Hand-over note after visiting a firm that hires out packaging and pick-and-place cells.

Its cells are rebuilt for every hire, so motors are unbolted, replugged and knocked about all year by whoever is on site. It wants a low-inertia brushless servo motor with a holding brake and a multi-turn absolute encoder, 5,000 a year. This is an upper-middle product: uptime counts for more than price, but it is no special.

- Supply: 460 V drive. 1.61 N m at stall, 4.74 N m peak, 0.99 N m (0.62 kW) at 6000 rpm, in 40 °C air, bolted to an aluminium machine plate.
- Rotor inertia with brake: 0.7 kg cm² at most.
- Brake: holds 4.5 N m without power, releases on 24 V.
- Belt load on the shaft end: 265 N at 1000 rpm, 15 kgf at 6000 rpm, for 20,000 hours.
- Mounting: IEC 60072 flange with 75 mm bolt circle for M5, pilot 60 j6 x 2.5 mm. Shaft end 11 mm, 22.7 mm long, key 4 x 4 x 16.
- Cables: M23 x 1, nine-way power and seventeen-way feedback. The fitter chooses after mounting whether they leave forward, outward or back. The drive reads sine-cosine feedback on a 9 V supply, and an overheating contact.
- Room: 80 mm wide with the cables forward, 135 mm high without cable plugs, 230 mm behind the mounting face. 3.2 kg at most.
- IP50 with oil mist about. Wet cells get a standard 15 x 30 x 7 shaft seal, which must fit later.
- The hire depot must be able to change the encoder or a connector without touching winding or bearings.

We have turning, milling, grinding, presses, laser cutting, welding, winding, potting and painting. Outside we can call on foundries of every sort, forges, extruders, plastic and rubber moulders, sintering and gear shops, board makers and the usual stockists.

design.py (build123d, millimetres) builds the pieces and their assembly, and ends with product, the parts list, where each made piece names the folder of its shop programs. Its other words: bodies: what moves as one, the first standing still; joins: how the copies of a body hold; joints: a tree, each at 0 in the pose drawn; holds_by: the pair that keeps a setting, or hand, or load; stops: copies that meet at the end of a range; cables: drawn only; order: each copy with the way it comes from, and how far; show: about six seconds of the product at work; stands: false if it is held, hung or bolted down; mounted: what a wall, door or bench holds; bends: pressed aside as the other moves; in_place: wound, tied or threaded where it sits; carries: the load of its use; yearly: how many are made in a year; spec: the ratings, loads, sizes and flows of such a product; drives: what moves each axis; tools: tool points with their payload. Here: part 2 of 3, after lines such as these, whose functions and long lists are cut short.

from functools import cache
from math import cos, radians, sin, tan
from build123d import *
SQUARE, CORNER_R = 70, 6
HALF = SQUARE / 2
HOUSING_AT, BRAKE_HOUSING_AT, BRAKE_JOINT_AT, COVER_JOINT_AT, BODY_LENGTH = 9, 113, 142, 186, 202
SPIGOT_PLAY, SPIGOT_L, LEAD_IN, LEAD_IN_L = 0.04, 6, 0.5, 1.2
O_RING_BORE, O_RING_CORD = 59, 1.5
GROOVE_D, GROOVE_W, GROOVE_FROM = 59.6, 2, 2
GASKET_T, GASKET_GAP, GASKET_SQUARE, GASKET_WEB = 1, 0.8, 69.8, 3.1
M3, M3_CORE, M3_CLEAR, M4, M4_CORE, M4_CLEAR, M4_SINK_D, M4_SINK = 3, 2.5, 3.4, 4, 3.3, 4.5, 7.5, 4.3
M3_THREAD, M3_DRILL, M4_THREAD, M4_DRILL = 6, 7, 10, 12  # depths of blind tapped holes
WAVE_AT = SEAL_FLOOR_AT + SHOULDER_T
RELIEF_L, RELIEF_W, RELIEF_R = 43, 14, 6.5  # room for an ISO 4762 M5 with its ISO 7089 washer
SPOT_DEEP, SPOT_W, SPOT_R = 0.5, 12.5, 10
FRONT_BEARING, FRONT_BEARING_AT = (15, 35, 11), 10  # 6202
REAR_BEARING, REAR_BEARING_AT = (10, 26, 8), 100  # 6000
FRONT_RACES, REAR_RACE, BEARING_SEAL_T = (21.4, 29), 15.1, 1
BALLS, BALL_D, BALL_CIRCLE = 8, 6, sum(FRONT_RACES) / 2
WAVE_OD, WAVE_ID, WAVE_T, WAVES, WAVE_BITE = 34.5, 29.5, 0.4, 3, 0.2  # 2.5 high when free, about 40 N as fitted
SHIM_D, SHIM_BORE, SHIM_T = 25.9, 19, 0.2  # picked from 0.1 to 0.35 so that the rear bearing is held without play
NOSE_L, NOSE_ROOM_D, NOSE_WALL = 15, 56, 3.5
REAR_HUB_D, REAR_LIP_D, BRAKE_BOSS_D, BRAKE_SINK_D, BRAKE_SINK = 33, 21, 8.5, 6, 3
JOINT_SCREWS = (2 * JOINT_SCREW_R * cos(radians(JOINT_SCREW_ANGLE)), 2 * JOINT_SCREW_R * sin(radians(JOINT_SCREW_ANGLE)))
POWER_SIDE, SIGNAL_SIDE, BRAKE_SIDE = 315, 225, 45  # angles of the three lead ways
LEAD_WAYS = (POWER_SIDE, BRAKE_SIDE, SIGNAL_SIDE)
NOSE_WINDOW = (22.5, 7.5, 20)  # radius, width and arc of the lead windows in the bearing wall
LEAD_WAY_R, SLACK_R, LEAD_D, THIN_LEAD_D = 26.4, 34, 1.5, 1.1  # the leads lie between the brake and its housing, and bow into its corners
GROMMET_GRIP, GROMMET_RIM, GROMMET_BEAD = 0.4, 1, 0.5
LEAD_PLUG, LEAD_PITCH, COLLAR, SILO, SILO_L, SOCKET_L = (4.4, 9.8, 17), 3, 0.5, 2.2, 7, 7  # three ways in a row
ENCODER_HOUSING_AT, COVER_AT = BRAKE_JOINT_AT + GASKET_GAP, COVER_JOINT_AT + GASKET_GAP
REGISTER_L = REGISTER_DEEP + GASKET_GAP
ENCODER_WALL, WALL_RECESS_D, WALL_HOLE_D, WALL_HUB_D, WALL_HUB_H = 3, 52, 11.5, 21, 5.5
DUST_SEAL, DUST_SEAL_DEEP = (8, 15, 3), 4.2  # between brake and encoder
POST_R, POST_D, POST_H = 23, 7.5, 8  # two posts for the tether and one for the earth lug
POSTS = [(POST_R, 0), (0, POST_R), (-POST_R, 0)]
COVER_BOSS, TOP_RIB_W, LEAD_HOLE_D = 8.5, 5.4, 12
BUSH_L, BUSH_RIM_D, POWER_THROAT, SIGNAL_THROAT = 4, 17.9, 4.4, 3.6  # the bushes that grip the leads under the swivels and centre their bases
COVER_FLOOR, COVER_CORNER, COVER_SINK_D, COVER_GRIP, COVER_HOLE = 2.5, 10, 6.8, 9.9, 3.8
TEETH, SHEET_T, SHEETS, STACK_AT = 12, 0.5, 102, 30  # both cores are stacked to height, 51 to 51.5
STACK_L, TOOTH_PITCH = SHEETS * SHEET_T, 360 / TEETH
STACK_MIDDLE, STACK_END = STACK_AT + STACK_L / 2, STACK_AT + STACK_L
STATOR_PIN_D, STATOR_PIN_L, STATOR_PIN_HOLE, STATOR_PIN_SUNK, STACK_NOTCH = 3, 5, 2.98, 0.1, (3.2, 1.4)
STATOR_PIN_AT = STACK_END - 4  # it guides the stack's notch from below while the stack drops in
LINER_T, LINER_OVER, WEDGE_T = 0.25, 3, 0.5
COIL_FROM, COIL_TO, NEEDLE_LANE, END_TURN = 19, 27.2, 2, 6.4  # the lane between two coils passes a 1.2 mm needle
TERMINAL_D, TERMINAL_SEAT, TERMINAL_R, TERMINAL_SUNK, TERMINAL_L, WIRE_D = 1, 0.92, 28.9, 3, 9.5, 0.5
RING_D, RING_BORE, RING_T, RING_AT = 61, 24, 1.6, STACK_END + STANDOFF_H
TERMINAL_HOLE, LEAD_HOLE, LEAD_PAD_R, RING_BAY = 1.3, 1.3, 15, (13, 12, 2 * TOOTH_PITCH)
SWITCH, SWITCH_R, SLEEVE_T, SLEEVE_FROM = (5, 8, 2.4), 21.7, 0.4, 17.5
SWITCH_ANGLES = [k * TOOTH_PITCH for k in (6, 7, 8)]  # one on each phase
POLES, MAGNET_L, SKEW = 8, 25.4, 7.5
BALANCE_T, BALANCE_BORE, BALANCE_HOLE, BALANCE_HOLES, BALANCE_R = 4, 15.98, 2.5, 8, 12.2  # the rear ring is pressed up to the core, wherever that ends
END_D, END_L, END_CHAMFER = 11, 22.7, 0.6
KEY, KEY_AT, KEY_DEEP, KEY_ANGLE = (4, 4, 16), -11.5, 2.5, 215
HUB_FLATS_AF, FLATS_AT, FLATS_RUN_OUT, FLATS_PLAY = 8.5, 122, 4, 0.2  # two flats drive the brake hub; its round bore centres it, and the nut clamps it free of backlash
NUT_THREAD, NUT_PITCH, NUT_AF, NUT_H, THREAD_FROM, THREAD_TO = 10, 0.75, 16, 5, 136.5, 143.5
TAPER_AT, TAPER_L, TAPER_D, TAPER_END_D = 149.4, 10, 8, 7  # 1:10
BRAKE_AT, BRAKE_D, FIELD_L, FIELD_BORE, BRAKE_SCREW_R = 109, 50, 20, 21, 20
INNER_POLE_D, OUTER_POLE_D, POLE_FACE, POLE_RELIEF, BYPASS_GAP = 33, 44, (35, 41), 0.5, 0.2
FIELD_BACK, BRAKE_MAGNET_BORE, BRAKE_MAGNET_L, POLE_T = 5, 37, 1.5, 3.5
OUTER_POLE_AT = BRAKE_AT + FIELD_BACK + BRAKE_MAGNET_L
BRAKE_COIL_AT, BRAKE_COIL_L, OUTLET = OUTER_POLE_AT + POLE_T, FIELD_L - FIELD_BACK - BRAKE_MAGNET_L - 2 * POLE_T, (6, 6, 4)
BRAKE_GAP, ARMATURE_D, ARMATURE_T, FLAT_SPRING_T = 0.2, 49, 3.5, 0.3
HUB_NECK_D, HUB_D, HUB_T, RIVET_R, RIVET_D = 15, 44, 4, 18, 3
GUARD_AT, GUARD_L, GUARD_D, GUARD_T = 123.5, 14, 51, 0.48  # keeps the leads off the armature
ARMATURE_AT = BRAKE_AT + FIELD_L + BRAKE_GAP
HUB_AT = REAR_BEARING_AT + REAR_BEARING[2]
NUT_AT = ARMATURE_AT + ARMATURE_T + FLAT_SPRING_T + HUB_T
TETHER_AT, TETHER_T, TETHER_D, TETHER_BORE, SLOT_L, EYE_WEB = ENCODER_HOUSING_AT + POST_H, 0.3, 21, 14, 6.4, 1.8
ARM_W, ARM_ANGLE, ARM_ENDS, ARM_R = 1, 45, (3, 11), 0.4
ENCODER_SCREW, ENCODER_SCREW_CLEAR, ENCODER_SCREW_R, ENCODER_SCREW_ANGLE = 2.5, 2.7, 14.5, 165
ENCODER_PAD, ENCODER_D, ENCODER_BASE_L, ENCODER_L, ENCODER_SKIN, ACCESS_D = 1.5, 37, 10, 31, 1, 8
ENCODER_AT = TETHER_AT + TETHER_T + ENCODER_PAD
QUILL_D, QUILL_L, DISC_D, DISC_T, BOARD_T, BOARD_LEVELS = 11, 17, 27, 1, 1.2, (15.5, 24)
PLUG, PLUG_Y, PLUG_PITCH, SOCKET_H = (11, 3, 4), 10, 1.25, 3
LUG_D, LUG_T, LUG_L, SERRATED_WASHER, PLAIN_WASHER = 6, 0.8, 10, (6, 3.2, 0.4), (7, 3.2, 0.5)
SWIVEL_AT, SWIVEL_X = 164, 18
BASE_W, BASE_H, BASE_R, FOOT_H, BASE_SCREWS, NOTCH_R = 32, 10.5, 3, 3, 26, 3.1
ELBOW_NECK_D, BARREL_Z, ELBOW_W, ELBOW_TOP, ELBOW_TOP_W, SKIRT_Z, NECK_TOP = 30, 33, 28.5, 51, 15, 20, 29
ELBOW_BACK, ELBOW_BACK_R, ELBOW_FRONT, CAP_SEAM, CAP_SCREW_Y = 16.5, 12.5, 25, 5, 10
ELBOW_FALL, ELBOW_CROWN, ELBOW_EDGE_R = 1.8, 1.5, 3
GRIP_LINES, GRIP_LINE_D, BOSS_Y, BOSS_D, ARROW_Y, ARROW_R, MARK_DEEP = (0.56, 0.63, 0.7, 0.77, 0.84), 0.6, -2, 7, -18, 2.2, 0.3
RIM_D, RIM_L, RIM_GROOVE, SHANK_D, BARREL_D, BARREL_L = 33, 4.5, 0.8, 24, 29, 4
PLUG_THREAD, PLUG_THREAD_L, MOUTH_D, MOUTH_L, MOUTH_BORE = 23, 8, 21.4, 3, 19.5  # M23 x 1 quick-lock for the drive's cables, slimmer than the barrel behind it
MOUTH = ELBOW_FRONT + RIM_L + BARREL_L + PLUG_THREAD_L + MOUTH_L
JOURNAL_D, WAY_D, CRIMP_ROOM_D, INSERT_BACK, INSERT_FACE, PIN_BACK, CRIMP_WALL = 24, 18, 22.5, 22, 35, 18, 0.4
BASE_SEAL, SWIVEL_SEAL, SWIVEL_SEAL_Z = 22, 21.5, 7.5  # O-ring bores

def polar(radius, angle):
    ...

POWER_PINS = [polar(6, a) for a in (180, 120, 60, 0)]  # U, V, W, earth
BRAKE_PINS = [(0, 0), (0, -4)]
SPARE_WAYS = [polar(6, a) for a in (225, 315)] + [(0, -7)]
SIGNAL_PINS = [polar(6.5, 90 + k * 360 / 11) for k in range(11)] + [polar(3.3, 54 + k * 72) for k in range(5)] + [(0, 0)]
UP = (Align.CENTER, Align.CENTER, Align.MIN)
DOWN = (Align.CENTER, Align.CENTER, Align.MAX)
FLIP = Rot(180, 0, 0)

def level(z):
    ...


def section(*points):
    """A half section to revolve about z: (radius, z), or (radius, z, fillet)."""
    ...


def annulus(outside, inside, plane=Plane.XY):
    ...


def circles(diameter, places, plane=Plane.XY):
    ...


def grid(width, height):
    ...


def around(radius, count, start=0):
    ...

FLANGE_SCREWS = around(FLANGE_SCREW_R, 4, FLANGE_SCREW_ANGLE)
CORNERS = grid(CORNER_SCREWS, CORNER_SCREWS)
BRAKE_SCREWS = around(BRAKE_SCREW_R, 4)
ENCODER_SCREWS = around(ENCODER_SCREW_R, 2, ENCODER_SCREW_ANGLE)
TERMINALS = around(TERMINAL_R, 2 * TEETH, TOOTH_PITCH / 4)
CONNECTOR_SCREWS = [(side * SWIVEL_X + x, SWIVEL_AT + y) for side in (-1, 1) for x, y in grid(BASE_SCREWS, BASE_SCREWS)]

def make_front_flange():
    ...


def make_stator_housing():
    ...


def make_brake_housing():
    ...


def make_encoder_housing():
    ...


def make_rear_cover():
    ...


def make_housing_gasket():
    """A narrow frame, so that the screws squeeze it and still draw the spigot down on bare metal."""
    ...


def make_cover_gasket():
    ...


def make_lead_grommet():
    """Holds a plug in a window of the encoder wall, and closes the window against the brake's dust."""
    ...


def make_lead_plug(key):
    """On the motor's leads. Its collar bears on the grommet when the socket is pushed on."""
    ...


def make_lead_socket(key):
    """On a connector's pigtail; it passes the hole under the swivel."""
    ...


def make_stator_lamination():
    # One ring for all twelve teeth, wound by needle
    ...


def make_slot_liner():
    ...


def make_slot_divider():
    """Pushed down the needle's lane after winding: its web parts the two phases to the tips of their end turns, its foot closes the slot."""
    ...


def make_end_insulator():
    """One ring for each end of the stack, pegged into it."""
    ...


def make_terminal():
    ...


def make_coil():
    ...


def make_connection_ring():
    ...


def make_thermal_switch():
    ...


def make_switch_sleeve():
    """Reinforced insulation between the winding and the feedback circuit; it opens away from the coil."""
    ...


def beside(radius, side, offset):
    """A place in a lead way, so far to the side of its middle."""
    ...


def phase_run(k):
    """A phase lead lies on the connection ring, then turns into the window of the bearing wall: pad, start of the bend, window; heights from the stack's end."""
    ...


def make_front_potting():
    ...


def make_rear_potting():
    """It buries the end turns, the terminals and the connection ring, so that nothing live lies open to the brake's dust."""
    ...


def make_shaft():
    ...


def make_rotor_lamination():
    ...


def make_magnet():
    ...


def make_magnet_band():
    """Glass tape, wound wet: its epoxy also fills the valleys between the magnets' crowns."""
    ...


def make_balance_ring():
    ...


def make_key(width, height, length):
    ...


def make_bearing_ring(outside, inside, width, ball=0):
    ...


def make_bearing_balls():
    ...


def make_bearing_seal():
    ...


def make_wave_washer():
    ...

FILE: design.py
def make_flat_ring(outside, inside, thickness):
    with BuildPart() as ring:
        extrude(annulus(outside, inside), thickness)
    return ring.part


def make_dust_seal():
    """A springless lip in a rubber-covered case, drawn free."""
    shaft, case, width = DUST_SEAL[0] / 2, DUST_SEAL[1] / 2 + 0.1, DUST_SEAL[2]
    with BuildPart() as seal:
        revolve(section((case, 0), (case, width), (shaft + 0.7, width), (shaft - 0.15, 0.7), (shaft + 0.5, 0.4), (shaft + 1.3, width - 0.9), (case - 1, width - 0.9), (case - 1, 0)), Axis.Z)
    return seal.part


def make_stator_pin():
    with BuildPart() as pin:
        Cylinder(STATOR_PIN_D / 2, STATOR_PIN_L, align=UP)
        chamfer(pin.edges().filter_by(GeomType.CIRCLE), 0.3)
    return pin.part


def make_lead_bush(throat):
    r = (LEAD_HOLE_D + GROMMET_GRIP) / 2
    with BuildPart() as bush:
        revolve(section((throat / 2 + 1, GROMMET_RIM), (BUSH_RIM_D / 2, GROMMET_RIM), (BUSH_RIM_D / 2, 0), (r, 0), (r, -BUSH_L), (r + GROMMET_BEAD, -BUSH_L), (r - GROMMET_BEAD, -BUSH_L - 1.5),
                        (throat / 2 + 1, -BUSH_L - 1.5), (throat / 2, -BUSH_L), (throat / 2, 0)), Axis.Z)
    return bush.part


def make_o_ring(bore, cord=O_RING_CORD):
    with BuildPart() as ring:
        Torus((bore + cord) / 2, cord / 2)
    return ring.part


def make_cap_screw(d, length):
    head, socket = {2.5: (4.5, 2), 3: (5.5, 2.5), 4: (7, 3)}[d]
    with BuildPart() as screw:
        Cylinder(head / 2, d, align=UP)
        chamfer(screw.edges().group_by(Axis.Z)[-1], d / 10)
        Cylinder(d / 2, length, align=DOWN)
        chamfer(screw.edges().group_by(Axis.Z)[0], d * 0.12)
        with BuildSketch(level(d)):
            RegularPolygon(socket / 2, 6, major_radius=False)
        extrude(amount=-0.55 * d, mode=Mode.SUBTRACT)
    return screw.part


def make_hub_nut():
    with BuildPart() as nut:
        with BuildSketch():
            RegularPolygon(NUT_AF / 2, 6, major_radius=False)
        extrude(amount=NUT_H)
        revolve(section((NUT_THREAD / 2, 0), (NUT_AF / 2 - 0.2, 0), (NUT_AF / 2 + 2, 1.5), (NUT_AF / 2 + 2, NUT_H - 1.5), (NUT_AF / 2 - 0.2, NUT_H), (NUT_THREAD / 2, NUT_H)), Axis.Z, mode=Mode.INTERSECT)
    return nut.part


def make_earth_lug():
    with BuildPart() as lug:
        with BuildSketch():
            Circle(LUG_D / 2)
            Rectangle(LUG_L - 3, 2.4, align=(Align.MIN, Align.CENTER))
            Circle(M3 / 2 + 0.1, mode=Mode.SUBTRACT)
        extrude(amount=LUG_T)
        extrude(circles(3, [(0, 1.4)], Plane.YZ.offset(LUG_L)), -5)
    return lug.part


# ---------------------------------------------------------------- brake

def make_brake_field():
    """The inner pole with its back plate. The magnet lies between this plate and the outer pole, so its flux closes through the armature."""
    bore, core, pilot, shoe = FIELD_BORE / 2, INNER_POLE_D / 2, (REAR_BEARING[1] - SPIGOT_PLAY) / 2, FIELD_L - POLE_T
    inner, outer = (d / 2 for d in POLE_FACE)
    with BuildPart() as field:
        # The pilot centres it and holds the rear bearing's outer ring against the shim
        revolve(section((bore, HUB_AT - BRAKE_AT), (pilot, HUB_AT - BRAKE_AT), (pilot, 0), (BRAKE_D / 2, 0), (BRAKE_D / 2, FIELD_BACK), (core, FIELD_BACK), (core, shoe), (outer, shoe),
                        (outer, FIELD_L), (inner, FIELD_L), (inner, FIELD_L - POLE_RELIEF), (bore, FIELD_L - POLE_RELIEF)), Axis.Z)
        extrude(circles(M3, BRAKE_SCREWS), FIELD_BACK, mode=Mode.SUBTRACT)
    return field.part


def make_brake_outer_pole():
    """The coil releases the brake by driving the magnet's flux across the gap between this pole's bore and the inner pole."""
    with BuildPart() as pole:
        extrude(annulus(BRAKE_D, INNER_POLE_D + 2 * BYPASS_GAP), POLE_T)
        extrude(annulus(BRAKE_D, OUTER_POLE_D), BRAKE_AT + FIELD_L - OUTER_POLE_AT)
        with Locations((OUTER_POLE_D / 2 + OUTLET[0] / 2 - 1, 0, POLE_T)):
            Box(*OUTLET, align=UP, mode=Mode.SUBTRACT)
    return pole.part


def make_brake_outlet():
    """The insulating block through which the coil's two leads leave the outer pole."""
    with BuildPart() as outlet:
        with Locations((OUTER_POLE_D / 2 + OUTLET[0] / 2, 0)):
            Box(*OUTLET, align=UP)
    return outlet.part


def make_lead_guard():
    with BuildPart() as guard:
        extrude(annulus(GUARD_D, GUARD_D - 2 * GUARD_T), GUARD_L)
    return guard.part


def make_brake_magnet():
    with BuildPart() as magnet:
        extrude(annulus(BRAKE_D, BRAKE_MAGNET_BORE), BRAKE_MAGNET_L)
    return magnet.part


def make_brake_coil():
    with BuildPart() as coil:
        extrude(annulus(OUTER_POLE_D, INNER_POLE_D), BRAKE_COIL_L)
    return coil.part


def make_brake_armature():
    with BuildPart() as armature:
        extrude(annulus(ARMATURE_D, FIELD_BORE), ARMATURE_T)
        extrude(circles(RIVET_D, around(RIVET_R, 3), level(ARMATURE_T)), FLAT_SPRING_T)
        extrude(circles(RIVET_D + 2, around(RIVET_R, 3), level(ARMATURE_T + FLAT_SPRING_T)), 1.2)
    return armature.part


def make_brake_spring():
    with BuildPart() as spring:
        extrude(annulus(HUB_D, 4 * RIVET_R - HUB_D), FLAT_SPRING_T)
        with PolarLocations(RIVET_R, 6):
            Hole(RIVET_D / 2)
    return spring.part


def make_brake_hub():
    length = NUT_AT - HUB_AT
    with BuildPart() as hub:
        Cylinder(HUB_NECK_D / 2, length, align=UP)
        extrude(circles(HUB_D, [(0, 0)], level(length)), -HUB_T)
        extrude(circles(RIVET_D, around(RIVET_R, 3, 60), level(length - HUB_T)), -FLAT_SPRING_T)
        with PolarLocations(RIVET_R, 3):
            Hole(RIVET_D)
        Hole(REAR_BEARING[0] / 2)
        chamfer(hub.edges().filter_by(GeomType.CIRCLE).group_by(Axis.Z)[0], 0.3)
        with BuildSketch(level(FLATS_AT + 1 - HUB_AT)):
            Circle(HUB_NECK_D / 2 - 1)
            Rectangle(HUB_NECK_D, HUB_FLATS_AF, mode=Mode.SUBTRACT)
        extrude(amount=NUT_AT - FLATS_AT - 1)
    return hub.part


# ---------------------------------------------------------------- encoder

def make_encoder_tether():
    """A flat gimbal spring. Two slender arms join the encoder to a floating frame, and two more, square to them, join that to the posts:
    each pair bends one way across the shaft (30 N/mm) and takes torque as push and pull. The slots set the commutation angle."""
    post, screw = polar(POST_R, -ARM_ANGLE), polar(ENCODER_SCREW_R, ENCODER_SCREW_ANGLE - ARM_ANGLE)
    (post_end, screw_end), hub = ARM_ENDS, TETHER_D / 2
    with BuildSketch() as half:
        Polygon((0, 0), polar(hub, -ARM_ANGLE), (post[0] - 1.5 * ARM_W, post_end), (post[0] + 1.5 * ARM_W, post_end), (post[0] + 1.5 * ARM_W, post_end + 4),
                (screw_end + 2, screw[1] + 1.5 * ARM_W), (screw_end, screw[1] + 1.5 * ARM_W), (screw_end, hub), (0, hub), align=None)
        with Locations(post):
            Rectangle(ARM_W, post_end - post[1], align=(Align.CENTER, Align.MIN))
            SlotOverall(SLOT_L + 2 * EYE_WEB, M3_CLEAR + 2 * EYE_WEB, rotation=90 - ARM_ANGLE)
        with Locations(screw):
            Rectangle(screw_end - screw[0], ARM_W, align=(Align.MIN, Align.CENTER))
            Circle(ENCODER_SCREW_CLEAR / 2 + EYE_WEB)
        fillet([v for v in half.vertices() if Vector(v).length > hub + 0.1 and (Vector(v) - Vector(post)).length > SLOT_L / 2 + EYE_WEB - 0.3], ARM_R)
    with BuildPart() as tether:
        with BuildSketch():
            Circle(hub)
            with PolarLocations(0, 2, ARM_ANGLE):
                add(half.sketch)
            Circle(TETHER_BORE / 2, mode=Mode.SUBTRACT)
            with PolarLocations(POST_R, 2):
                SlotOverall(SLOT_L, M3_CLEAR, rotation=90, mode=Mode.SUBTRACT)
        extrude(amount=TETHER_T)
        with Locations(*ENCODER_SCREWS):
            Hole(ENCODER_SCREW_CLEAR / 2)
    return tether.part


def make_encoder_body():
    with BuildPart() as body:
        extrude(annulus(ENCODER_D, QUILL_D + 0.06), ENCODER_BASE_L)
        extrude(circles(2 * ENCODER_SCREW + 1, ENCODER_SCREWS), -ENCODER_PAD)
        extrude(circles(ENCODER_SCREW, ENCODER_SCREWS, level(-ENCODER_PAD)), M3_THREAD, mode=Mode.SUBTRACT)
        extrude(circles(2, around(DISC_D / 2 + 1.8, 3, 90), level(ENCODER_BASE_L)), BOARD_LEVELS[1] + BOARD_T - ENCODER_BASE_L)
    return body.part


def make_encoder_shaft():
    r, front = QUILL_D / 2, ENCODER_AT - TAPER_AT
    rear = front + ENCODER_BASE_L
    with BuildPart() as quill:
        revolve(section((TAPER_D / 2, 0), (r + 1, 0), (r + 1, front - 0.1), (r, front - 0.1), (r, rear + 0.1), (r + 2, rear + 0.1), (r + 2, rear + 1.5), (r, rear + 1.5), (r, QUILL_L),
                        (M3_CLEAR / 2, QUILL_L), (M3_CLEAR / 2, TAPER_L + 0.5), (TAPER_END_D / 2, TAPER_L + 0.5), (TAPER_END_D / 2, TAPER_L)), Axis.Z)
    return quill.part


def make_encoder_disc():
    with BuildPart() as disc:
        extrude(annulus(DISC_D, QUILL_D), DISC_T)
    return disc.part


def make_encoder_board():
    with BuildPart() as board:
        extrude(annulus(ENCODER_D - 2 * ENCODER_SKIN - 0.4, QUILL_D - 2), BOARD_T)
        with PolarLocations(DISC_D / 2 + 1.8, 3, 90):
            Hole(1)
        with Locations((0, 0, BOARD_T)):
            with PolarLocations(QUILL_D, 3, 30):
                Box(5, 7, 1.5, align=UP)
    return board.part


def make_encoder_cap():
    length = ENCODER_L - ENCODER_BASE_L
    with BuildPart() as cap:
        Cylinder(ENCODER_D / 2, length, align=UP)
        fillet(cap.edges().group_by(Axis.Z)[-1], 1)
        Cylinder(ENCODER_D / 2 - ENCODER_SKIN, length - ENCODER_SKIN, align=UP, mode=Mode.SUBTRACT)
        Hole(ACCESS_D / 2)
        # Keyed socket for the plug
        with Locations((0, PLUG_Y, length)):
            Box(PLUG[0] + 2, PLUG[1] + 2, SOCKET_H, align=UP)
            Box(*PLUG, align=UP, mode=Mode.SUBTRACT)
            Box(3, PLUG[1], SOCKET_H, align=(Align.CENTER, Align.MIN, Align.MIN), mode=Mode.SUBTRACT)
    return cap.part


def make_encoder_bung():
    """Closes the cap over the centre screw."""
    with BuildPart() as bung:
        Cylinder(ACCESS_D / 2 + 1, 1, align=UP)
        Cylinder((ACCESS_D + GROMMET_GRIP) / 2, 2.5, align=DOWN)
        chamfer(bung.edges().group_by(Axis.Z)[0], LEAD_IN)
        Cylinder(ACCESS_D / 2 - 1, 2.5, align=DOWN, mode=Mode.SUBTRACT)
    return bung.part


def make_encoder_plug():
    with BuildPart() as plug:
        Box(*PLUG, align=UP)
        Box(2.8, PLUG[1] - 0.7, PLUG[2], align=(Align.CENTER, Align.MIN, Align.MIN))
    return plug.part


# ---------------------------------------------------------------- connectors

def barrel_plane(ahead):
    """Square to a connector's barrel, so far ahead of the swivel, facing the mouth."""
    return Plane((0, -ahead, BARREL_Z), x_dir=(1, 0, 0), z_dir=(0, -1, 0))


def make_connector_base():
    with BuildPart() as base:
        with BuildSketch():
            RectangleRounded(BASE_W, BASE_W, BASE_R)
        extrude(amount=BASE_H)
        fillet(base.edges().group_by(Axis.Z)[-1], 0.8)
        with BuildSketch(level(FOOT_H)):
            with GridLocations(BASE_SCREWS + 2 * NOTCH_R, BASE_SCREWS + 2 * NOTCH_R, 2, 2):
                RectangleRounded(4 * NOTCH_R, 4 * NOTCH_R, NOTCH_R)
        extrude(amount=BASE_H, mode=Mode.SUBTRACT)
        with GridLocations(BASE_SCREWS, BASE_SCREWS, 2, 2):
            Hole(M3_CLEAR / 2)
        # Swivel seat with the groove that keeps the elbow; O-ring groove underneath
        r = JOURNAL_D / 2
        revolve(section((0, 0), (WAY_D / 2, 0), (WAY_D / 2, FOOT_H), (r + 1, FOOT_H), (r + 1, FOOT_H + 2), (r, FOOT_H + 2), (r, BASE_H), (0, BASE_H)), Axis.Z, mode=Mode.SUBTRACT)
        extrude(annulus(BASE_SEAL + O_RING_CORD + GROOVE_W, BASE_SEAL + O_RING_CORD - GROOVE_W), 0.8 * O_RING_CORD, mode=Mode.SUBTRACT)
    return base.part


@cache
def elbow_hood():
    """The hood, from which the elbow and its back cap are cut. Its crown falls toward the rim."""
    half, shoulder, flanks = ELBOW_W / 2, ELBOW_TOP_W / 2, []
    with BuildPart() as hood:
        for y, top in ((ELBOW_BACK + 1, ELBOW_TOP), (-ELBOW_FRONT, ELBOW_TOP - ELBOW_FALL)):
            with BuildSketch(Plane.XZ.offset(-y)) as arch:
                with BuildLine():
                    flank = ThreePointArc((half - 0.2, SKIRT_Z), (half - 0.2, BARREL_Z), (shoulder, top - ELBOW_CROWN))
                    mirror(flank, Plane.YZ)
                    ThreePointArc(flank @ 1, (0, top), (-shoulder, top - ELBOW_CROWN))
                    Line(flank @ 0, (0.2 - half, SKIRT_Z))
                make_face()
                fillet(arch.vertices().group_by(Axis.Y)[-1], ELBOW_EDGE_R)
            flanks.append(Plane.XZ.offset(-y) * flank)
        loft(ruled=True)
        # Its back is rounded in plan and over the top
        with BuildSketch(level(SKIRT_Z - 1)):
            with Locations((0, ELBOW_BACK)):
                RectangleRounded(ELBOW_W + 2, 3 * ELBOW_FRONT, ELBOW_BACK_R, align=(Align.CENTER, Align.MAX))
        extrude(amount=ELBOW_TOP, mode=Mode.INTERSECT)
        with BuildSketch(Plane.YZ):
            with Locations((ELBOW_BACK + 0.2, ELBOW_TOP)):
                RectangleRounded(3 * ELBOW_FRONT, ELBOW_TOP, ELBOW_EDGE_R, align=Align.MAX)
        extrude(amount=ELBOW_W, both=True, mode=Mode.INTERSECT)
        # Grip lines run the length of both shoulders, and the neck shows through both flanks
        for t in GRIP_LINES:
            back, front = (edge @ t for edge in flanks)
            start = Plane(back, z_dir=front - back).offset(ELBOW_BACK - CAP_SEAM + 2)
            line = extrude(circles(GRIP_LINE_D, [(0, 0)], start), ELBOW_FRONT + CAP_SEAM - 3, mode=Mode.SUBTRACT)
            mirror(line, Plane.YZ, mode=Mode.SUBTRACT)
        revolve(section((0, SKIRT_Z), (ELBOW_NECK_D / 2, SKIRT_Z), (ELBOW_NECK_D / 2, NECK_TOP - 2), (half - 1, NECK_TOP), (0, NECK_TOP)), Axis.Z)
    return hood.part


def elbow_way():
    with BuildPart() as way:
        extrude(circles(CRIMP_ROOM_D, [(0, 0)], barrel_plane(-WAY_D / 2 - 1)), MOUTH)
        Cylinder(WAY_D / 2, BARREL_Z, align=UP)
    return way.part


def make_connector_elbow():
    r, groove = JOURNAL_D / 2 - 0.03, SWIVEL_SEAL / 2
    with BuildPart() as elbow:
        add(elbow_hood())
        split(bisect_by=Plane.XZ.offset(-CAP_SEAM), keep=Keep.TOP)
        # Neck, and the journal that turns in the base
        revolve(section((0, FOOT_H + 0.05), (r + 0.9, FOOT_H + 0.05), (r + 0.9, FOOT_H + 1.95), (r, FOOT_H + 1.95), (r, SWIVEL_SEAL_Z - GROOVE_W / 2), (groove, SWIVEL_SEAL_Z - GROOVE_W / 2), (groove, SWIVEL_SEAL_Z + GROOVE_W / 2),
                        (r, SWIVEL_SEAL_Z + GROOVE_W / 2), (r, BASE_H + 0.1), (ELBOW_NECK_D / 2, BASE_H + 0.1), (ELBOW_NECK_D / 2, SKIRT_Z), (0, SKIRT_Z)), Axis.Z)
        extrude(circles(RIM_D, [(0, 0)], barrel_plane(ELBOW_FRONT)), RIM_L)
        fillet(elbow.edges().group_by(Axis.Y)[0], 1)
        extrude(annulus(RIM_D + 1, RIM_D - RIM_GROOVE, barrel_plane(ELBOW_FRONT + RIM_L / 2 - RIM_GROOVE)), RIM_GROOVE, mode=Mode.SUBTRACT)
        # On the crown: a round field, and the arrow that the plug is lined up with
        crown = Plane((0, ELBOW_BACK + 1, ELBOW_TOP - MARK_DEEP), x_dir=(1, 0, 0), z_dir=(0, -ELBOW_FALL, ELBOW_BACK + 1 + ELBOW_FRONT))
        with BuildSketch(crown.offset(-MARK_DEEP)):
            with Locations((0, BOSS_Y - ELBOW_BACK)):
                Circle(BOSS_D / 2)
            with Locations((0, ARROW_Y - ELBOW_BACK)):
                RegularPolygon(ARROW_R, 3, rotation=-90)
        extrude(amount=2, mode=Mode.SUBTRACT)
        extrude(circles(SHANK_D, [(0, 0)], barrel_plane(INSERT_BACK)), MOUTH, mode=Mode.SUBTRACT)
        add(elbow_way(), mode=Mode.SUBTRACT)
    return elbow.part


def make_connector_cap():
    with BuildPart() as cap:
        add(elbow_hood())
        split(bisect_by=Plane.XZ.offset(-CAP_SEAM), keep=Keep.BOTTOM)
        add(elbow_way(), mode=Mode.SUBTRACT)
        # The head of its captive screw, drawn in one with it
        top = Plane((0, CAP_SCREW_Y, ELBOW_TOP))
        extrude(annulus(7, 6.2, top), -1.2, mode=Mode.SUBTRACT)
        with BuildSketch(top):
            RegularPolygon(1.25, 6, major_radius=False)
        extrude(amount=-2.4, mode=Mode.SUBTRACT)
    return cap.part


def make_connector_barrel():
    rim = ELBOW_FRONT + RIM_L
    with BuildPart() as barrel:
        extrude(annulus(MOUTH_D, MOUTH_BORE, barrel_plane(INSERT_BACK)), MOUTH - INSERT_BACK)
        chamfer(barrel.edges().group_by(Axis.Y)[0], 0.3)
        extrude(annulus(SHANK_D, MOUTH_BORE, barrel_plane(INSERT_BACK)), rim - INSERT_BACK)
        extrude(annulus(BARREL_D + 1, MOUTH_BORE, barrel_plane(rim)), 1)
        extrude(annulus(BARREL_D, MOUTH_BORE, barrel_plane(rim)), BARREL_L)
        # M23 x 1 coupling thread with the four lanes of the quick lock
        with BuildSketch(barrel_plane(rim + BARREL_L)):
            Circle(PLUG_THREAD / 2)
            Circle(MOUTH_BORE / 2, mode=Mode.SUBTRACT)
            with PolarLocations(PLUG_THREAD / 2, 4, 55):
                Rectangle(PLUG_THREAD - MOUTH_D - 0.2, 3, mode=Mode.SUBTRACT)
        extrude(amount=PLUG_THREAD_L)
    return barrel.part


def make_earth_spring():
    """The bowed strip by which the earth contact bears on the elbow."""
    crimp, wall = POWER_PINS[3][0] + 1 + CRIMP_WALL, CRIMP_ROOM_D / 2
    with BuildPart() as spring:
        with BuildSketch(level(BARREL_Z)):
            with Locations((0, 0.5 - INSERT_BACK)):
                Polygon((crimp, 0), (crimp + 0.3, 0), (crimp + 0.3, 2.9), (wall, 5.8), (wall, 8), (wall - 0.3, 8), (wall - 0.3, 6), (crimp, 3), align=None)
        extrude(amount=0.8, both=True)
    return spring.part


def make_power_insert():
    with BuildPart() as insert:
        extrude(circles(MOUTH_BORE, [(0, 0)], barrel_plane(INSERT_BACK)), MOUTH - INSERT_BACK - 0.5)
        extrude(circles(MOUTH_BORE - 2, [(0, 0)], barrel_plane(INSERT_FACE)), MOUTH, mode=Mode.SUBTRACT)
        extrude(circles(2, POWER_PINS, barrel_plane(0)), MOUTH, mode=Mode.SUBTRACT)
        extrude(circles(1, BRAKE_PINS + SPARE_WAYS, barrel_plane(0)), MOUTH, mode=Mode.SUBTRACT)
    return insert.part


def make_feedback_insert():
    with BuildPart() as insert:
        extrude(circles(MOUTH_BORE, [(0, 0)], barrel_plane(INSERT_BACK)), INSERT_FACE - INSERT_BACK)
        extrude(circles(MOUTH_BORE - 3.5, [(0, 0)], barrel_plane(INSERT_FACE)), 2)
        extrude(circles(1, SIGNAL_PINS, barrel_plane(0)), MOUTH, mode=Mode.SUBTRACT)
    return insert.part


def make_feedback_seal():
    with BuildPart() as seal:
        extrude(annulus(MOUTH_BORE, MOUTH_BORE - 3.5, barrel_plane(INSERT_FACE)), 3)
        fillet(seal.edges().group_by(Axis.Y)[0], 0.7)
    return seal.part


def make_contact(d):
    with BuildPart() as pin:
        Cylinder(d / 2, MOUTH - PIN_BACK - 1.5, align=UP)
        fillet(pin.edges().group_by(Axis.Z)[-1], 0.4 * d)
        Cylinder(d / 2 + CRIMP_WALL, INSERT_BACK - PIN_BACK, align=UP)
    return pin.part


# ---------------------------------------------------------------- places

def at(depth, turn=0, place=(0, 0)):
    """On the axis, or at a place beside it, with the piece's z toward the rear."""
    return Location(Plane((0, depth, HALF), x_dir=(-1, 0, 0), z_dir=(0, 1, 0))) * Pos(*place) * Rot(0, 0, turn)


TOOTH_ANGLES = [k * TOOTH_PITCH for k in range(TEETH)]
POLE_ANGLES = [KEY_ANGLE + (row - 0.5) * SKEW + k * 360 / POLES for row in (0, 1) for k in range(POLES)]
CORE_PLACES = [at(STACK_AT + k * SHEET_T, POLE_ANGLES[0]) for k in range(SHEETS // 2)] + [at(STACK_MIDDLE + (k + 1) * SHEET_T, POLE_ANGLES[POLES]) * FLIP for k in range(SHEETS // 2)]
GASKET_BITE = (GASKET_T - GASKET_GAP) / 2
POWER, FEEDBACK = Pos(-SWIVEL_X, SWIVEL_AT, SQUARE), Pos(SWIVEL_X, SWIVEL_AT, SQUARE)
PIN_SEAT = Location(barrel_plane(PIN_BACK))
WALL_AT, PLUG_AT = ENCODER_HOUSING_AT + ENCODER_WALL, ENCODER_HOUSING_AT - REGISTER_L
SOCKET_AT, FRONT_END = PLUG_AT + LEAD_PLUG[2], at(STACK_AT, 180) * FLIP
SERRATED_SEATS = [*[at(WALL_AT, 0, p) for p in grid(*JOINT_SCREWS)], *[at(COVER_AT + COVER_GRIP, 0, p) for p in CORNERS]]
ON_SERRATED = Pos(0, 0, SERRATED_WASHER[2])


def in_way(depth, side):
    return at(depth, side, polar(LEAD_WAY_R, side))


if __name__ == "__main__":
    stator_lamination, slot_liner, slot_divider, coil = make_stator_lamination(), make_slot_liner(), make_slot_divider(), make_coil()
    end_insulator, terminal, thermal_switch, switch_sleeve = make_end_insulator(), make_terminal(), make_thermal_switch(), make_switch_sleeve()
    serrated_washer, plain_washer = make_flat_ring(*SERRATED_WASHER), make_flat_ring(*PLAIN_WASHER)
    rotor_lamination, magnet, balance_ring = make_rotor_lamination(), make_magnet(), make_balance_ring()
    body_seal, base_seal, bearing_seal, encoder_board = make_o_ring(O_RING_BORE), make_o_ring(BASE_SEAL), make_bearing_seal(), make_encoder_board()
    lead_grommet, power_pin, brake_pin, signal_pin = make_lead_grommet(), make_contact(2), make_contact(1), make_contact(1)
    flange_screw, tie_screw, brake_screw, housing_screw = make_cap_screw(4, 12), make_cap_screw(4, 65), make_cap_screw(3, 12), make_cap_screw(3, 12)
    cover_screw, connector_screw, post_screw, encoder_screw = make_cap_screw(3, 16), make_cap_screw(3, 8), make_cap_screw(3, 8), make_cap_screw(2.5, 5)
    assembly = Compound(children=[
        at(0) * make_front_flange(),  # Front flange-1
        at(HOUSING_AT) * make_stator_housing(),  # Stator housing-1
        at(BRAKE_HOUSING_AT) * make_brake_housing(),  # Brake housing-1
        at(ENCODER_HOUSING_AT) * make_encoder_housing(),  # Encoder housing-1
        at(COVER_AT) * make_rear_cover(),  # Rear cover-1
        at(BRAKE_JOINT_AT - GASKET_BITE) * make_housing_gasket(),  # Housing gasket-1
        at(COVER_JOINT_AT - GASKET_BITE) * make_cover_gasket(),  # Cover gasket-1
        *[at(WALL_AT, side) * FLIP * lead_grommet for side in LEAD_WAYS],  # Lead grommet
        in_way(PLUG_AT, POWER_SIDE) * make_lead_plug(-1),  # Phase plug-1
        in_way(SOCKET_AT, POWER_SIDE) * make_lead_socket(-1),  # Phase socket-1
        in_way(PLUG_AT, BRAKE_SIDE) * make_lead_plug(0),  # Brake plug-1
        in_way(SOCKET_AT, BRAKE_SIDE) * make_lead_socket(0),  # Brake socket-1

        in_way(PLUG_AT, SIGNAL_SIDE) * make_lead_plug(1),  # Thermal plug-1
        in_way(SOCKET_AT, SIGNAL_SIDE) * make_lead_socket(1),  # Thermal socket-1
        at(ENCODER_HOUSING_AT + DUST_SEAL_DEEP - DUST_SEAL[2]) * make_dust_seal(),  # Dust seal-1
        *[at(face + way * (GROOVE_FROM + GROOVE_W / 2)) * body_seal for face, way in ((HOUSING_AT, 1), (BRAKE_HOUSING_AT, -1))],  # Body O-ring
        *[at(M4_SINK, 0, p) * FLIP * flange_screw for p in FLANGE_SCREWS],  # Flange screw
        *[at(HOUSING_AT + RELIEF_L + SPOT_DEEP + M4_SINK, 0, p) * FLIP * tie_screw for p in CORNERS],  # Tie screw
        *[seat * serrated_washer for seat in SERRATED_SEATS],  # Serrated washer
        *[seat * ON_SERRATED * housing_screw for seat in SERRATED_SEATS[:4]],  # Housing screw
        *[seat * ON_SERRATED * cover_screw for seat in SERRATED_SEATS[4:]],  # Cover screw
        *[at(STACK_AT + k * SHEET_T) * stator_lamination for k in range(SHEETS)],  # Stator lamination
        Pos(0, STATOR_PIN_AT, STATOR_PIN_SUNK) * make_stator_pin(),  # Stator pin-1
        *[at(STACK_AT - LINER_OVER, a + TOOTH_PITCH / 2) * slot_liner for a in TOOTH_ANGLES],  # Slot liner
        *[at(STACK_AT - END_TURN, a + TOOTH_PITCH / 2) * slot_divider for a in TOOTH_ANGLES],  # Slot divider
        *[place * end_insulator for place in (at(STACK_END), FRONT_END)],  # End insulator
        *[at(STACK_END + END_TURN - TERMINAL_SUNK, 0, p) * terminal for p in TERMINALS],  # Coil terminal
        *[at(STACK_AT, a) * coil for a in TOOTH_ANGLES],  # Stator coil
        at(RING_AT) * make_connection_ring(),  # Connection ring-1
        *[at(STACK_END + END_TURN, a) * thermal_switch for a in SWITCH_ANGLES],  # Thermal switch
        *[at(STACK_END + END_TURN, a) * switch_sleeve for a in SWITCH_ANGLES],  # Switch sleeve
        FRONT_END * make_front_potting(),  # Front potting-1
        at(STACK_END) * make_rear_potting(),  # Rear potting-1
        at(0, KEY_ANGLE) * make_shaft(),  # Shaft-1
        *[place * rotor_lamination for place in CORE_PLACES],  # Rotor lamination
        *[at(STACK_MIDDLE + (k // POLES - 1) * MAGNET_L, angle) * magnet for k, angle in enumerate(POLE_ANGLES)],  # Rotor magnet
        at(STACK_MIDDLE, POLE_ANGLES[0]) * make_magnet_band(),  # Magnet band-1
        *[at(depth) * FLIP * balance_ring for depth in (STACK_AT, STACK_END + BALANCE_T)],  # Balance ring
        at(KEY_AT, KEY_ANGLE, polar(END_D / 2 - KEY_DEEP, KEY_ANGLE)) * make_key(*KEY),  # Shaft key-1
        at(FRONT_BEARING_AT) * make_bearing_ring(FRONT_RACES[0], FRONT_BEARING[0], FRONT_BEARING[2], BALL_D),  # Front bearing inner-1
        at(FRONT_BEARING_AT) * make_bearing_ring(FRONT_BEARING[1], FRONT_RACES[1], FRONT_BEARING[2], BALL_D),  # Front bearing outer-1
        at(FRONT_BEARING_AT + FRONT_BEARING[2] / 2) * make_bearing_balls(),  # Front bearing balls-1
        *[at(FRONT_BEARING_AT + z) * bearing_seal for z in (BEARING_SEAL_T, FRONT_BEARING[2] - BEARING_SEAL_T)],  # Front bearing seal
        at(WAVE_AT - WAVE_BITE / 2) * make_wave_washer(),  # Wave washer-1
        at(REAR_BEARING_AT) * make_bearing_ring(REAR_RACE, REAR_BEARING[0], REAR_BEARING[2]),  # Rear bearing inner-1
        at(REAR_BEARING_AT) * make_bearing_ring(REAR_BEARING[1], REAR_RACE + 0.1, REAR_BEARING[2]),  # Rear bearing outer-1
        at(REAR_BEARING_AT - SHIM_T) * make_flat_ring(SHIM_D, SHIM_BORE, SHIM_T),  # Bearing shim-1
        at(BRAKE_AT) * make_brake_field(),  # Brake field-1
        at(BRAKE_AT + FIELD_BACK) * make_brake_magnet(),  # Brake magnet-1
        at(OUTER_POLE_AT, BRAKE_SIDE) * make_brake_outer_pole(),  # Brake outer pole-1
        at(BRAKE_COIL_AT) * make_brake_coil(),  # Brake coil-1
        at(BRAKE_COIL_AT, BRAKE_SIDE) * make_brake_outlet(),  # Brake lead block-1
        at(GUARD_AT) * make_lead_guard(),  # Lead guard-1
        at(ARMATURE_AT, KEY_ANGLE) * make_brake_armature(),  # Brake armature-1
        at(ARMATURE_AT + ARMATURE_T, KEY_ANGLE) * make_brake_spring(),  # Brake spring-1
        at(HUB_AT, KEY_ANGLE) * make_brake_hub(),  # Brake hub-1
        at(NUT_AT) * make_hub_nut(),  # Hub nut-1
        *[at(BRAKE_HOUSING_AT - NOSE_L + BRAKE_SINK, 0, p) * FLIP * brake_screw for p in BRAKE_SCREWS],  # Brake screw
        at(TETHER_AT) * make_encoder_tether(),  # Encoder tether-1
        at(ENCODER_AT) * make_encoder_body(),  # Encoder body-1
        at(TAPER_AT) * make_encoder_shaft(),  # Encoder shaft-1
        at(ENCODER_AT + ENCODER_BASE_L + 1.5) * make_encoder_disc(),  # Encoder disc-1
        *[at(ENCODER_AT + z) * encoder_board for z in BOARD_LEVELS],  # Encoder board
        at(ENCODER_AT + ENCODER_BASE_L) * make_encoder_cap(),  # Encoder cap-1
        at(ENCODER_AT + ENCODER_L) * make_encoder_bung(),  # Encoder bung-1
        at(ENCODER_AT + ENCODER_L, 0, (0, PLUG_Y)) * make_encoder_plug(),  # Encoder plug-1
        at(TAPER_AT + QUILL_L) * make_cap_screw(3, 12),  # Centre screw-1
        *[at(TETHER_AT, 0, p) * FLIP * encoder_screw for p in ENCODER_SCREWS],  # Encoder screw
        *[at(TETHER_AT + TETHER_T, 0, p) * plain_washer for p in POSTS[::2]],  # Tether washer
        *[at(TETHER_AT + TETHER_T + PLAIN_WASHER[2], 0, p) * post_screw for p in POSTS[::2]],  # Tether screw
        at(TETHER_AT, 0, POSTS[1]) * make_earth_lug(),  # Earth lug-1
        at(TETHER_AT + LUG_T, 0, POSTS[1]) * serrated_washer,  # Earth washer-1
        at(TETHER_AT + LUG_T, 0, POSTS[1]) * ON_SERRATED * post_screw,  # Earth screw-1
        POWER * make_lead_bush(POWER_THROAT),  # Power grommet-1
        FEEDBACK * make_lead_bush(SIGNAL_THROAT),  # Feedback grommet-1
        *[place * Pos(0, 0, 0.4 * O_RING_CORD) * base_seal for place in (POWER, FEEDBACK)],  # Base O-ring
        *[Pos(x, y, SQUARE + FOOT_H) * connector_screw for x, y in CONNECTOR_SCREWS],  # Connector screw
        POWER * make_connector_base(),  # Power base-1
        POWER * Pos(0, 0, SWIVEL_SEAL_Z) * make_o_ring(SWIVEL_SEAL),  # Power swivel O-ring-1
        POWER * make_connector_elbow(),  # Power elbow-1
        POWER * make_connector_cap(),  # Power cap-1
        POWER * make_connector_barrel(),  # Power barrel-1
        POWER * make_power_insert(),  # Power insert-1
        POWER * make_earth_spring(),  # Earth spring-1
        *[POWER * PIN_SEAT * Pos(*p) * power_pin for p in POWER_PINS],  # Power pin
        *[POWER * PIN_SEAT * Pos(*p) * brake_pin for p in BRAKE_PINS],  # Brake pin
        FEEDBACK * make_connector_base(),  # Feedback base-1
        FEEDBACK * Pos(0, 0, SWIVEL_SEAL_Z) * make_o_ring(SWIVEL_SEAL),  # Feedback swivel O-ring-1
        FEEDBACK * make_connector_elbow(),  # Feedback elbow-1
        FEEDBACK * make_connector_cap(),  # Feedback cap-1
        FEEDBACK * make_connector_barrel(),  # Feedback barrel-1
        FEEDBACK * make_feedback_insert(),  # Feedback insert-1
        FEEDBACK * make_feedback_seal(),  # Feedback seal-1
        *[FEEDBACK * PIN_SEAT * Pos(*p) * signal_pin for p in SIGNAL_PINS],  # Signal pin
    ])


# ---------------------------------------------------------------- wiring

FRONT, REAR, ABOVE, BELOW = [0, -1, 0], [0, 1, 0], [0, 0, 1], [0, 0, -1]
POWER_BUNDLE = [polar((POWER_THROAT - LEAD_D) / 2, 180 - 60 * k) for k in range(6)]
SIGNAL_BUNDLE = around(SIGNAL_THROAT / 2 - 0.35, 8) + around(THIN_LEAD_D / 2, 2)


def point(depth, place=(0, 0)):
    return [round(v, 2) for v in at(depth, 0, place).position]


def radial(angle):
    x, y = polar(1, angle)
    return [round(-x, 3), 0, round(y, 3)]


def up_to_pin(body, side, pin, place):
    """From its place in the grommet under a connector to the crimp barrel of a pin. The bundle rises on the swivel's axis, where it twists."""
    rise = [round(side * SWIVEL_X + place[0], 2), round(SWIVEL_AT + place[1], 2)]
    return [["frame", [*rise, SQUARE - BUSH_L], ABOVE], ["frame", [*rise, SQUARE + GROMMET_RIM], ABOVE], [body, [*rise, SQUARE + SKIRT_Z], ABOVE],
            [body, [side * SWIVEL_X + pin[0], SWIVEL_AT - PIN_BACK, SQUARE + BARREL_Z + pin[1]], FRONT]]


def lead(d, colour, *through):
    return {"d": d, "finish": f"{colour} plastic", "through": list(through)}


def in_line(depth, radius, side, way, heading=REAR):
    return ["frame", point(depth, beside(radius, side, way * LEAD_PITCH)), heading]


def past_brake(side, way):
    """Through the bearing wall and past the brake to a plug. The bow lets the plug be drawn through the encoder wall to take its grommet."""
    start, end = BRAKE_HOUSING_AT + NOSE_WALL, PLUG_AT - GROMMET_RIM
    return [in_line(BRAKE_AT, LEAD_WAY_R, side, way), in_line(start, LEAD_WAY_R, side, way), in_line((start + end) / 2, SLACK_R, side, way), in_line(PLUG_AT, LEAD_WAY_R, side, way)]


def past_encoder(side, way, x):
    """From a socket low in the encoder housing, up its side."""
    return [in_line(SOCKET_AT + SOCKET_L, LEAD_WAY_R, side, way), ["frame", point(SWIVEL_AT + 9, (x, -5)), ABOVE], ["frame", point(SWIVEL_AT + 10, (x, 10)), ABOVE]]


def phase_leads(k, colour):
    pad, bend, window = phase_run(k)
    run = (bend - pad).normalized()
    on_ring = [["frame", point(STACK_END + p.Z, (p.X, p.Y)), [round(-run.X, 3), 0, round(run.Y, 3)]] for p in (pad, bend)]
    return [lead(LEAD_D, colour, *on_ring, in_line(STACK_END + window.Z, NOSE_WINDOW[0], POWER_SIDE, k - 1), *past_brake(POWER_SIDE, k - 1)),
            lead(LEAD_D, colour, *past_encoder(POWER_SIDE, k - 1, POST_R + (k - 1) * LEAD_D), *up_to_pin("power connector", -1, POWER_PINS[k], POWER_BUNDLE[k]))]


def earth_lead():
    lug = ["frame", point(TETHER_AT + 1.4, (LUG_L, POST_R)), radial(0)]
    bend = ["frame", point(TETHER_AT + 6.5, (LUG_L + 5.5, POST_R + 1)), REAR]
    return lead(LEAD_D, "green", lug, bend, *up_to_pin("power connector", -1, POWER_PINS[3], POWER_BUNDLE[3]))


def brake_leads(k, colour):
    outlet = in_line(BRAKE_COIL_AT + OUTLET[2] / 2, OUTER_POLE_D / 2 + OUTLET[0], BRAKE_SIDE, k - 0.5, radial(BRAKE_SIDE))
    x, y = beside(LEAD_WAY_R, BRAKE_SIDE, (k - 1) * LEAD_PITCH)
    loop = [["frame", point(SWIVEL_AT + 10, (x, y + 4.5)), ABOVE], ["frame", point(SWIVEL_AT + 4.5, (SWIVEL_X, HALF - BUSH_L - 4)), FRONT]]
    return [lead(THIN_LEAD_D, colour, outlet, in_line(GUARD_AT + 3, SLACK_R, BRAKE_SIDE, k - 1), in_line(PLUG_AT, LEAD_WAY_R, BRAKE_SIDE, k - 1)),
            lead(THIN_LEAD_D, colour, in_line(SOCKET_AT + SOCKET_L, LEAD_WAY_R, BRAKE_SIDE, k - 1), *loop, *up_to_pin("power connector", -1, BRAKE_PINS[k], POWER_BUNDLE[4 + k]))]


def switch_pole(k, way, turn):
    """One of the two poles of a thermal switch, in its sleeve's mouth."""
    place = beside(SWITCH_R - SWITCH[0] / 2, SWITCH_ANGLES[k], way * SWITCH[1] / 6)
    return ["frame", point(STACK_END + END_TURN + SLEEVE_T + SWITCH[2] / 2, place), radial(SWITCH_ANGLES[k] + turn)]


def switch_link(k):
    between = SWITCH_ANGLES[k] + TOOTH_PITCH / 2
    loop = ["frame", point(STACK_END + END_TURN + SLEEVE_T + SWITCH[2] / 2, polar(LEAD_PAD_R, between)), radial(between + 90)]
    return lead(THIN_LEAD_D, "white", switch_pole(k, 1, 180), loop, switch_pole(k + 1, -1, 0))


def switch_leads(k):
    way = 2 * k - 1
    bay = ["frame", point(RING_AT + RING_T / 2, polar(RING_BAY[0] + 2, SWITCH_ANGLES[2 * k])), REAR]
    window = in_line(BRAKE_HOUSING_AT - NOSE_L + NOSE_WALL, NOSE_WINDOW[0], SIGNAL_SIDE, way)
    return [lead(THIN_LEAD_D, "white", switch_pole(2 * k, way, 180), bay, window, *past_brake(SIGNAL_SIDE, way)),
            lead(THIN_LEAD_D, "white", *past_encoder(SIGNAL_SIDE, way, way * LEAD_D - POST_R), *up_to_pin("feedback connector", 1, SIGNAL_PINS[12 + k], SIGNAL_BUNDLE[8 + k]))]


def encoder_lead(k, pin):
    x, plug_end = (3.5 - k) * PLUG_PITCH, ENCODER_AT + ENCODER_L + PLUG[2]
    loop = [["frame", point(plug_end, (x, PLUG_Y)), REAR], ["frame", point(plug_end + 8, (x - SWIVEL_X / 2, PLUG_Y + 6)), radial(145)], ["frame", point(plug_end - 3, (x - SWIVEL_X, PLUG_Y + 12)), FRONT]]
    return lead(0.7, "grey", *loop, *up_to_pin("feedback connector", 1, SIGNAL_PINS[pin - 1], SIGNAL_BUNDLE[k]))


# ---------------------------------------------------------------- product

def copies(name, count, first=1):
    return [f"{name}-{k}" for k in range(first, first + count)]


def put(names, way, travel):
    return {"put": [names] if isinstance(names, str) else names, "from": way, "travel": travel}


def tapped(d, pitch, places, start, end):
    return [{"male": False, "d": d, "pitch": pitch, "from": [x, y, start], "to": [x, y, end]} for x, y in places]


def unit(name, material, finish, grams, **more):
    return {"bought": name, "material": material, "finish": finish, "grams": grams, **more}


BLACK = "#1d1b1a paint"
BRAKE = "permanent-magnet holding brake 24 V 12 W 4.5 Nm"
ENCODER = "multi-turn absolute sin/cos encoder, 128 periods, 4096 turns, 7-12 V 60 mA"
POWER_PLUG = "M23 rotatable right-angle power connector, 9 positions, 630 V 20 A"
FEEDBACK_PLUG = "M23 rotatable right-angle signal connector, 17 positions, 60 V 3 A"
BEARING_GRADE = "2RS C3 with FKM seals and high-temperature polyurea grease"  # C3 keeps running clearance on the m5 seats; seals and grease bear the rotor's heat
SEALED_BEARING, SEALED_REAR_BEARING = f"ball bearing 6202-{BEARING_GRADE}", f"ball bearing 6000-{BEARING_GRADE}"
CORE_STEEL = "electrical steel M400-50A"
RESIN = "heat-conducting epoxy potting resin, class H"
M23 = [{"male": True, "d": PLUG_THREAD, "pitch": 1, "from": [0, MOUTH_L - MOUTH, BARREL_Z], "to": [0, MOUTH_L + PLUG_THREAD_L - MOUTH, BARREL_Z]}]
PLUGGED = ("Phase", "Brake", "Thermal")
STATOR_SHEETS, ROTOR_SHEETS = copies("Stator lamination", SHEETS), copies("Rotor lamination", SHEETS)
COILS, LINERS, MAGNETS = copies("Stator coil", TEETH), copies("Slot liner", TEETH), copies("Rotor magnet", 2 * POLES)
DIVIDERS, INSULATORS, COIL_TERMINALS, POTTING = copies("Slot divider", TEETH), copies("End insulator", 2), copies("Coil terminal", 2 * TEETH), ["Rear potting-1", "Front potting-1"]
SWITCHES, SLEEVES = copies("Thermal switch", 3), copies("Switch sleeve", 3)
POWER_ELBOW = ["Power elbow-1", "Power swivel O-ring-1", "Power cap-1", "Power barrel-1", "Power insert-1", "Earth spring-1", *copies("Power pin", 4), *copies("Brake pin", 2)]
FEEDBACK_ELBOW = ["Feedback elbow-1", "Feedback swivel O-ring-1", "Feedback cap-1", "Feedback barrel-1", "Feedback insert-1", "Feedback seal-1", *copies("Signal pin", 17)]
ARMATURE = ["Brake hub-1", "Brake spring-1", "Brake armature-1"]

product = {
    "name": "Low-inertia brushless servo motor with holding brake",
    "yearly": 5000,
    "pieces": {
        "Front flange": {"folder": "front_flange", "material": "aluminium A380", "finish": "aluminium"},  # its rim is painted with the body
        "Stator housing": {"folder": "stator_housing", "material": "aluminium 6061-T6", "finish": BLACK},
        "Brake housing": {"folder": "brake_housing", "material": "aluminium A380", "finish": BLACK},
        "Encoder housing": {"folder": "encoder_housing", "material": "aluminium A380", "finish": BLACK},
        "Rear cover": {"folder": "rear_cover", "material": "aluminium A380", "finish": BLACK},
        "Housing gasket": {"folder": "housing_gasket", "material": "rubber FKM", "finish": "black rubber"},
        "Cover gasket": {"folder": "cover_gasket", "material": "rubber FKM", "finish": "black rubber"},
        "Lead grommet": {"folder": "lead_grommet", "material": "silicone", "finish": "black rubber"},
        "Lead guard": {"folder": "lead_guard", "material": "phenolic laminate", "finish": "#7a4a22 plastic"},
        "Stator lamination": {"folder": "stator_lamination", "material": CORE_STEEL, "finish": "steel"},
        "Rotor lamination": {"folder": "rotor_lamination", "material": CORE_STEEL, "finish": "steel"},
        "End insulator": {"folder": "end_insulator", "material": "PPS-GF40", "finish": "#d8cfb4 plastic"},
        "Connection ring": {"folder": "connection_ring", "material": "FR4", "finish": "green plastic"},
        "Shaft": {"folder": "shaft", "material": "alloy steel 42CrMo4", "finish": "steel"},
        "Balance ring": {"folder": "balance_ring", "material": "aluminium 6061-T6", "finish": "aluminium"},
        "Encoder tether": {"folder": "encoder_tether", "material": "stainless spring steel 301", "finish": "stainless steel"},
        "Stator coil": unit("enamelled copper winding wire 0.45 mm, class H, 68 turns", "copper", "copper", 13),
        "Slot liner": unit("creased aramid slot insulation paper 0.25 mm, class H", "aramid paper", "#efe9d8 plastic", 0.4),
        "Slot divider": unit("folded aramid slot closure with phase separator, class H", "aramid paper", "#efe9d8 plastic", 0.3),
        "Coil terminal": unit("tinned terminal pin 1 x 9.5 with a knurled foot", "brass", "tin", 0.06),
        "Front potting": unit(RESIN, "epoxy", "#3a3632 plastic", 9),
        "Rear potting": unit(RESIN, "epoxy", "#3a3632 plastic", 29),
        "Rotor magnet": unit("sintered NdFeB arc magnet N42UH", "NdFeB", "nickel", 4.8),
        "Magnet band": unit("glass-fibre banding tape with epoxy", "glass fibre", "#c9c08a plastic", 3),
        "Thermal switch": unit("bimetal thermal switch 140 C, normally closed, 250 V 2 A, with double-insulated 1000 V leads", "PPS", "white plastic", 0.5),
        "Switch sleeve": unit("two-ply polyimide and aramid insulating cap, reinforced, 4 kV", "aramid paper", "#c8862a plastic", 0.1),
        "Front bearing inner": unit(SEALED_BEARING, "steel", "steel", 14),
        "Front bearing outer": unit(SEALED_BEARING, "steel", "steel", 22),
        "Front bearing seal": unit(SEALED_BEARING, "rubber FKM", "#8e2a22 plastic", 0.6),
        "Front bearing balls": unit(SEALED_BEARING, "steel", "steel", 8),
        "Rear bearing inner": unit(SEALED_REAR_BEARING, "steel", "steel", 6),
        "Rear bearing outer": unit(SEALED_REAR_BEARING, "steel", "steel", 13),
        "Wave washer": unit("bearing preload wave washer 34.5 x 29.5 x 0.4, free height 2.5", "spring steel", "steel", 0.5, flexible=True),
        "Brake field": unit(BRAKE, "steel", "zinc steel", 134, threads=tapped(M3, 0.5, BRAKE_SCREWS, 0, FIELD_BACK)),
        "Brake outer pole": unit(BRAKE, "steel", "zinc steel", 64),
        "Brake magnet": unit(BRAKE, "NdFeB", "nickel", 10),
        "Brake coil": unit(BRAKE, "copper", "copper", 23),
        "Brake lead block": unit(BRAKE, "PA6-GF30", "black plastic", 0.2),
        "Brake armature": unit(BRAKE, "steel", "steel", 42),
        "Brake spring": unit(BRAKE, "spring steel", "blackened steel", 2, flexible=True),
        "Brake hub": unit(BRAKE, "aluminium", "aluminium", 21),
        "Encoder body": unit(ENCODER, "aluminium", "aluminium", 30, threads=tapped(ENCODER_SCREW, 0.45, ENCODER_SCREWS, -ENCODER_PAD, M3_THREAD - ENCODER_PAD)),
        "Encoder shaft": unit(ENCODER, "stainless steel", "stainless steel", 11),
        "Encoder disc": unit(ENCODER, "glass", "clear", 1),
        "Encoder board": unit(ENCODER, "FR4", "green plastic", 5),
        "Encoder cap": unit(ENCODER, "PPS", "dark grey plastic", 6),
        "Encoder plug": unit("8-way keyed crimp plug, 1.25 mm pitch", "PA66", "white plastic", 0.3),
        "Encoder bung": unit("silicone sealing plug for an 8 mm hole", "silicone", "black rubber", 0.2),
        **{f"{name} {half}": unit(f"3-way latching crimp {half}, 3 mm pitch, 600 V 8.5 A, keying {key}", "PA66", "white plastic", 0.8) for name, key in zip(PLUGGED, "ABC") for half in ("plug", "socket")},
        "Dust seal": unit("springless radial shaft seal 8x15x3", "rubber FKM", "#5a3a28 plastic", 0.8),
        "Power base": unit(POWER_PLUG, "zinc", BLACK, 20),
        "Power swivel O-ring": unit(POWER_PLUG, "rubber FKM", "black rubber", 0.2),
        "Power elbow": unit(POWER_PLUG, "zinc", BLACK, 42),
        "Power cap": unit(POWER_PLUG, "zinc", BLACK, 12),
        "Power barrel": unit(POWER_PLUG, "brass", "chrome", 14, threads=M23),
        "Power insert": unit(POWER_PLUG, "PA66", "#8a1f24 plastic", 5),
        "Earth spring": unit(POWER_PLUG, "phosphor bronze", "tin", 0.04),
        "Power pin": unit(POWER_PLUG, "brass", "gold", 0.7),
        "Brake pin": unit(POWER_PLUG, "brass", "gold", 0.2),
        "Feedback base": unit(FEEDBACK_PLUG, "zinc", BLACK, 20),
        "Feedback swivel O-ring": unit(FEEDBACK_PLUG, "rubber FKM", "black rubber", 0.2),
        "Feedback elbow": unit(FEEDBACK_PLUG, "zinc", BLACK, 42),
        "Feedback cap": unit(FEEDBACK_PLUG, "zinc", BLACK, 12),
        "Feedback barrel": unit(FEEDBACK_PLUG, "brass", "chrome", 14, threads=M23),
        "Feedback insert": unit(FEEDBACK_PLUG, "PA66", "#ece4d2 plastic", 5),
        "Feedback seal": unit(FEEDBACK_PLUG, "rubber FKM", "#6fae84 plastic", 0.6),
        "Signal pin": unit(FEEDBACK_PLUG, "brass", "gold", 0.2),
        "Earth lug": unit("crimp ring terminal M3, DIN 46234", "copper", "tin", 0.6),
        "Shaft key": unit("parallel key DIN 6885 A 4x4x16", "steel C45", "steel", 2),
        "Body O-ring": {"bought": "ORING 59x1.5", "material": "rubber FKM"},
        "Base O-ring": {"bought": "ORING 22x1.5", "material": "rubber FKM"},
        "Power grommet": unit("silicone strain-relief grommet for a 12 mm hole, 4.4 mm bore", "silicone", "black rubber", 0.9),
        "Feedback grommet": unit("silicone strain-relief grommet for a 12 mm hole, 3.6 mm bore", "silicone", "black rubber", 0.9),
        "Bearing shim": unit("shim ring DIN 988 19x26x0.2", "steel", "steel", 0.4),
        "Stator pin": {"bought": "ISO2338 3x5"},
        "Earth washer": unit("serrated lock washer DIN 6798 A 3.2", "spring steel", "zinc steel", 0.07),
        # These bite through the paint, and bond the brake housing and the cover to the earthed encoder housing; all washers are captive on their screws
        "Serrated washer": unit("serrated lock washer DIN 6798 A 3.2", "spring steel", "zinc steel", 0.07),
        "Tether washer": {"bought": "ISO7089 M3"},
        # The nut and the screws that have no serrated washer are set with threadlocker
        "Hub nut": {"bought": "ISO4035 M10x0.75"},
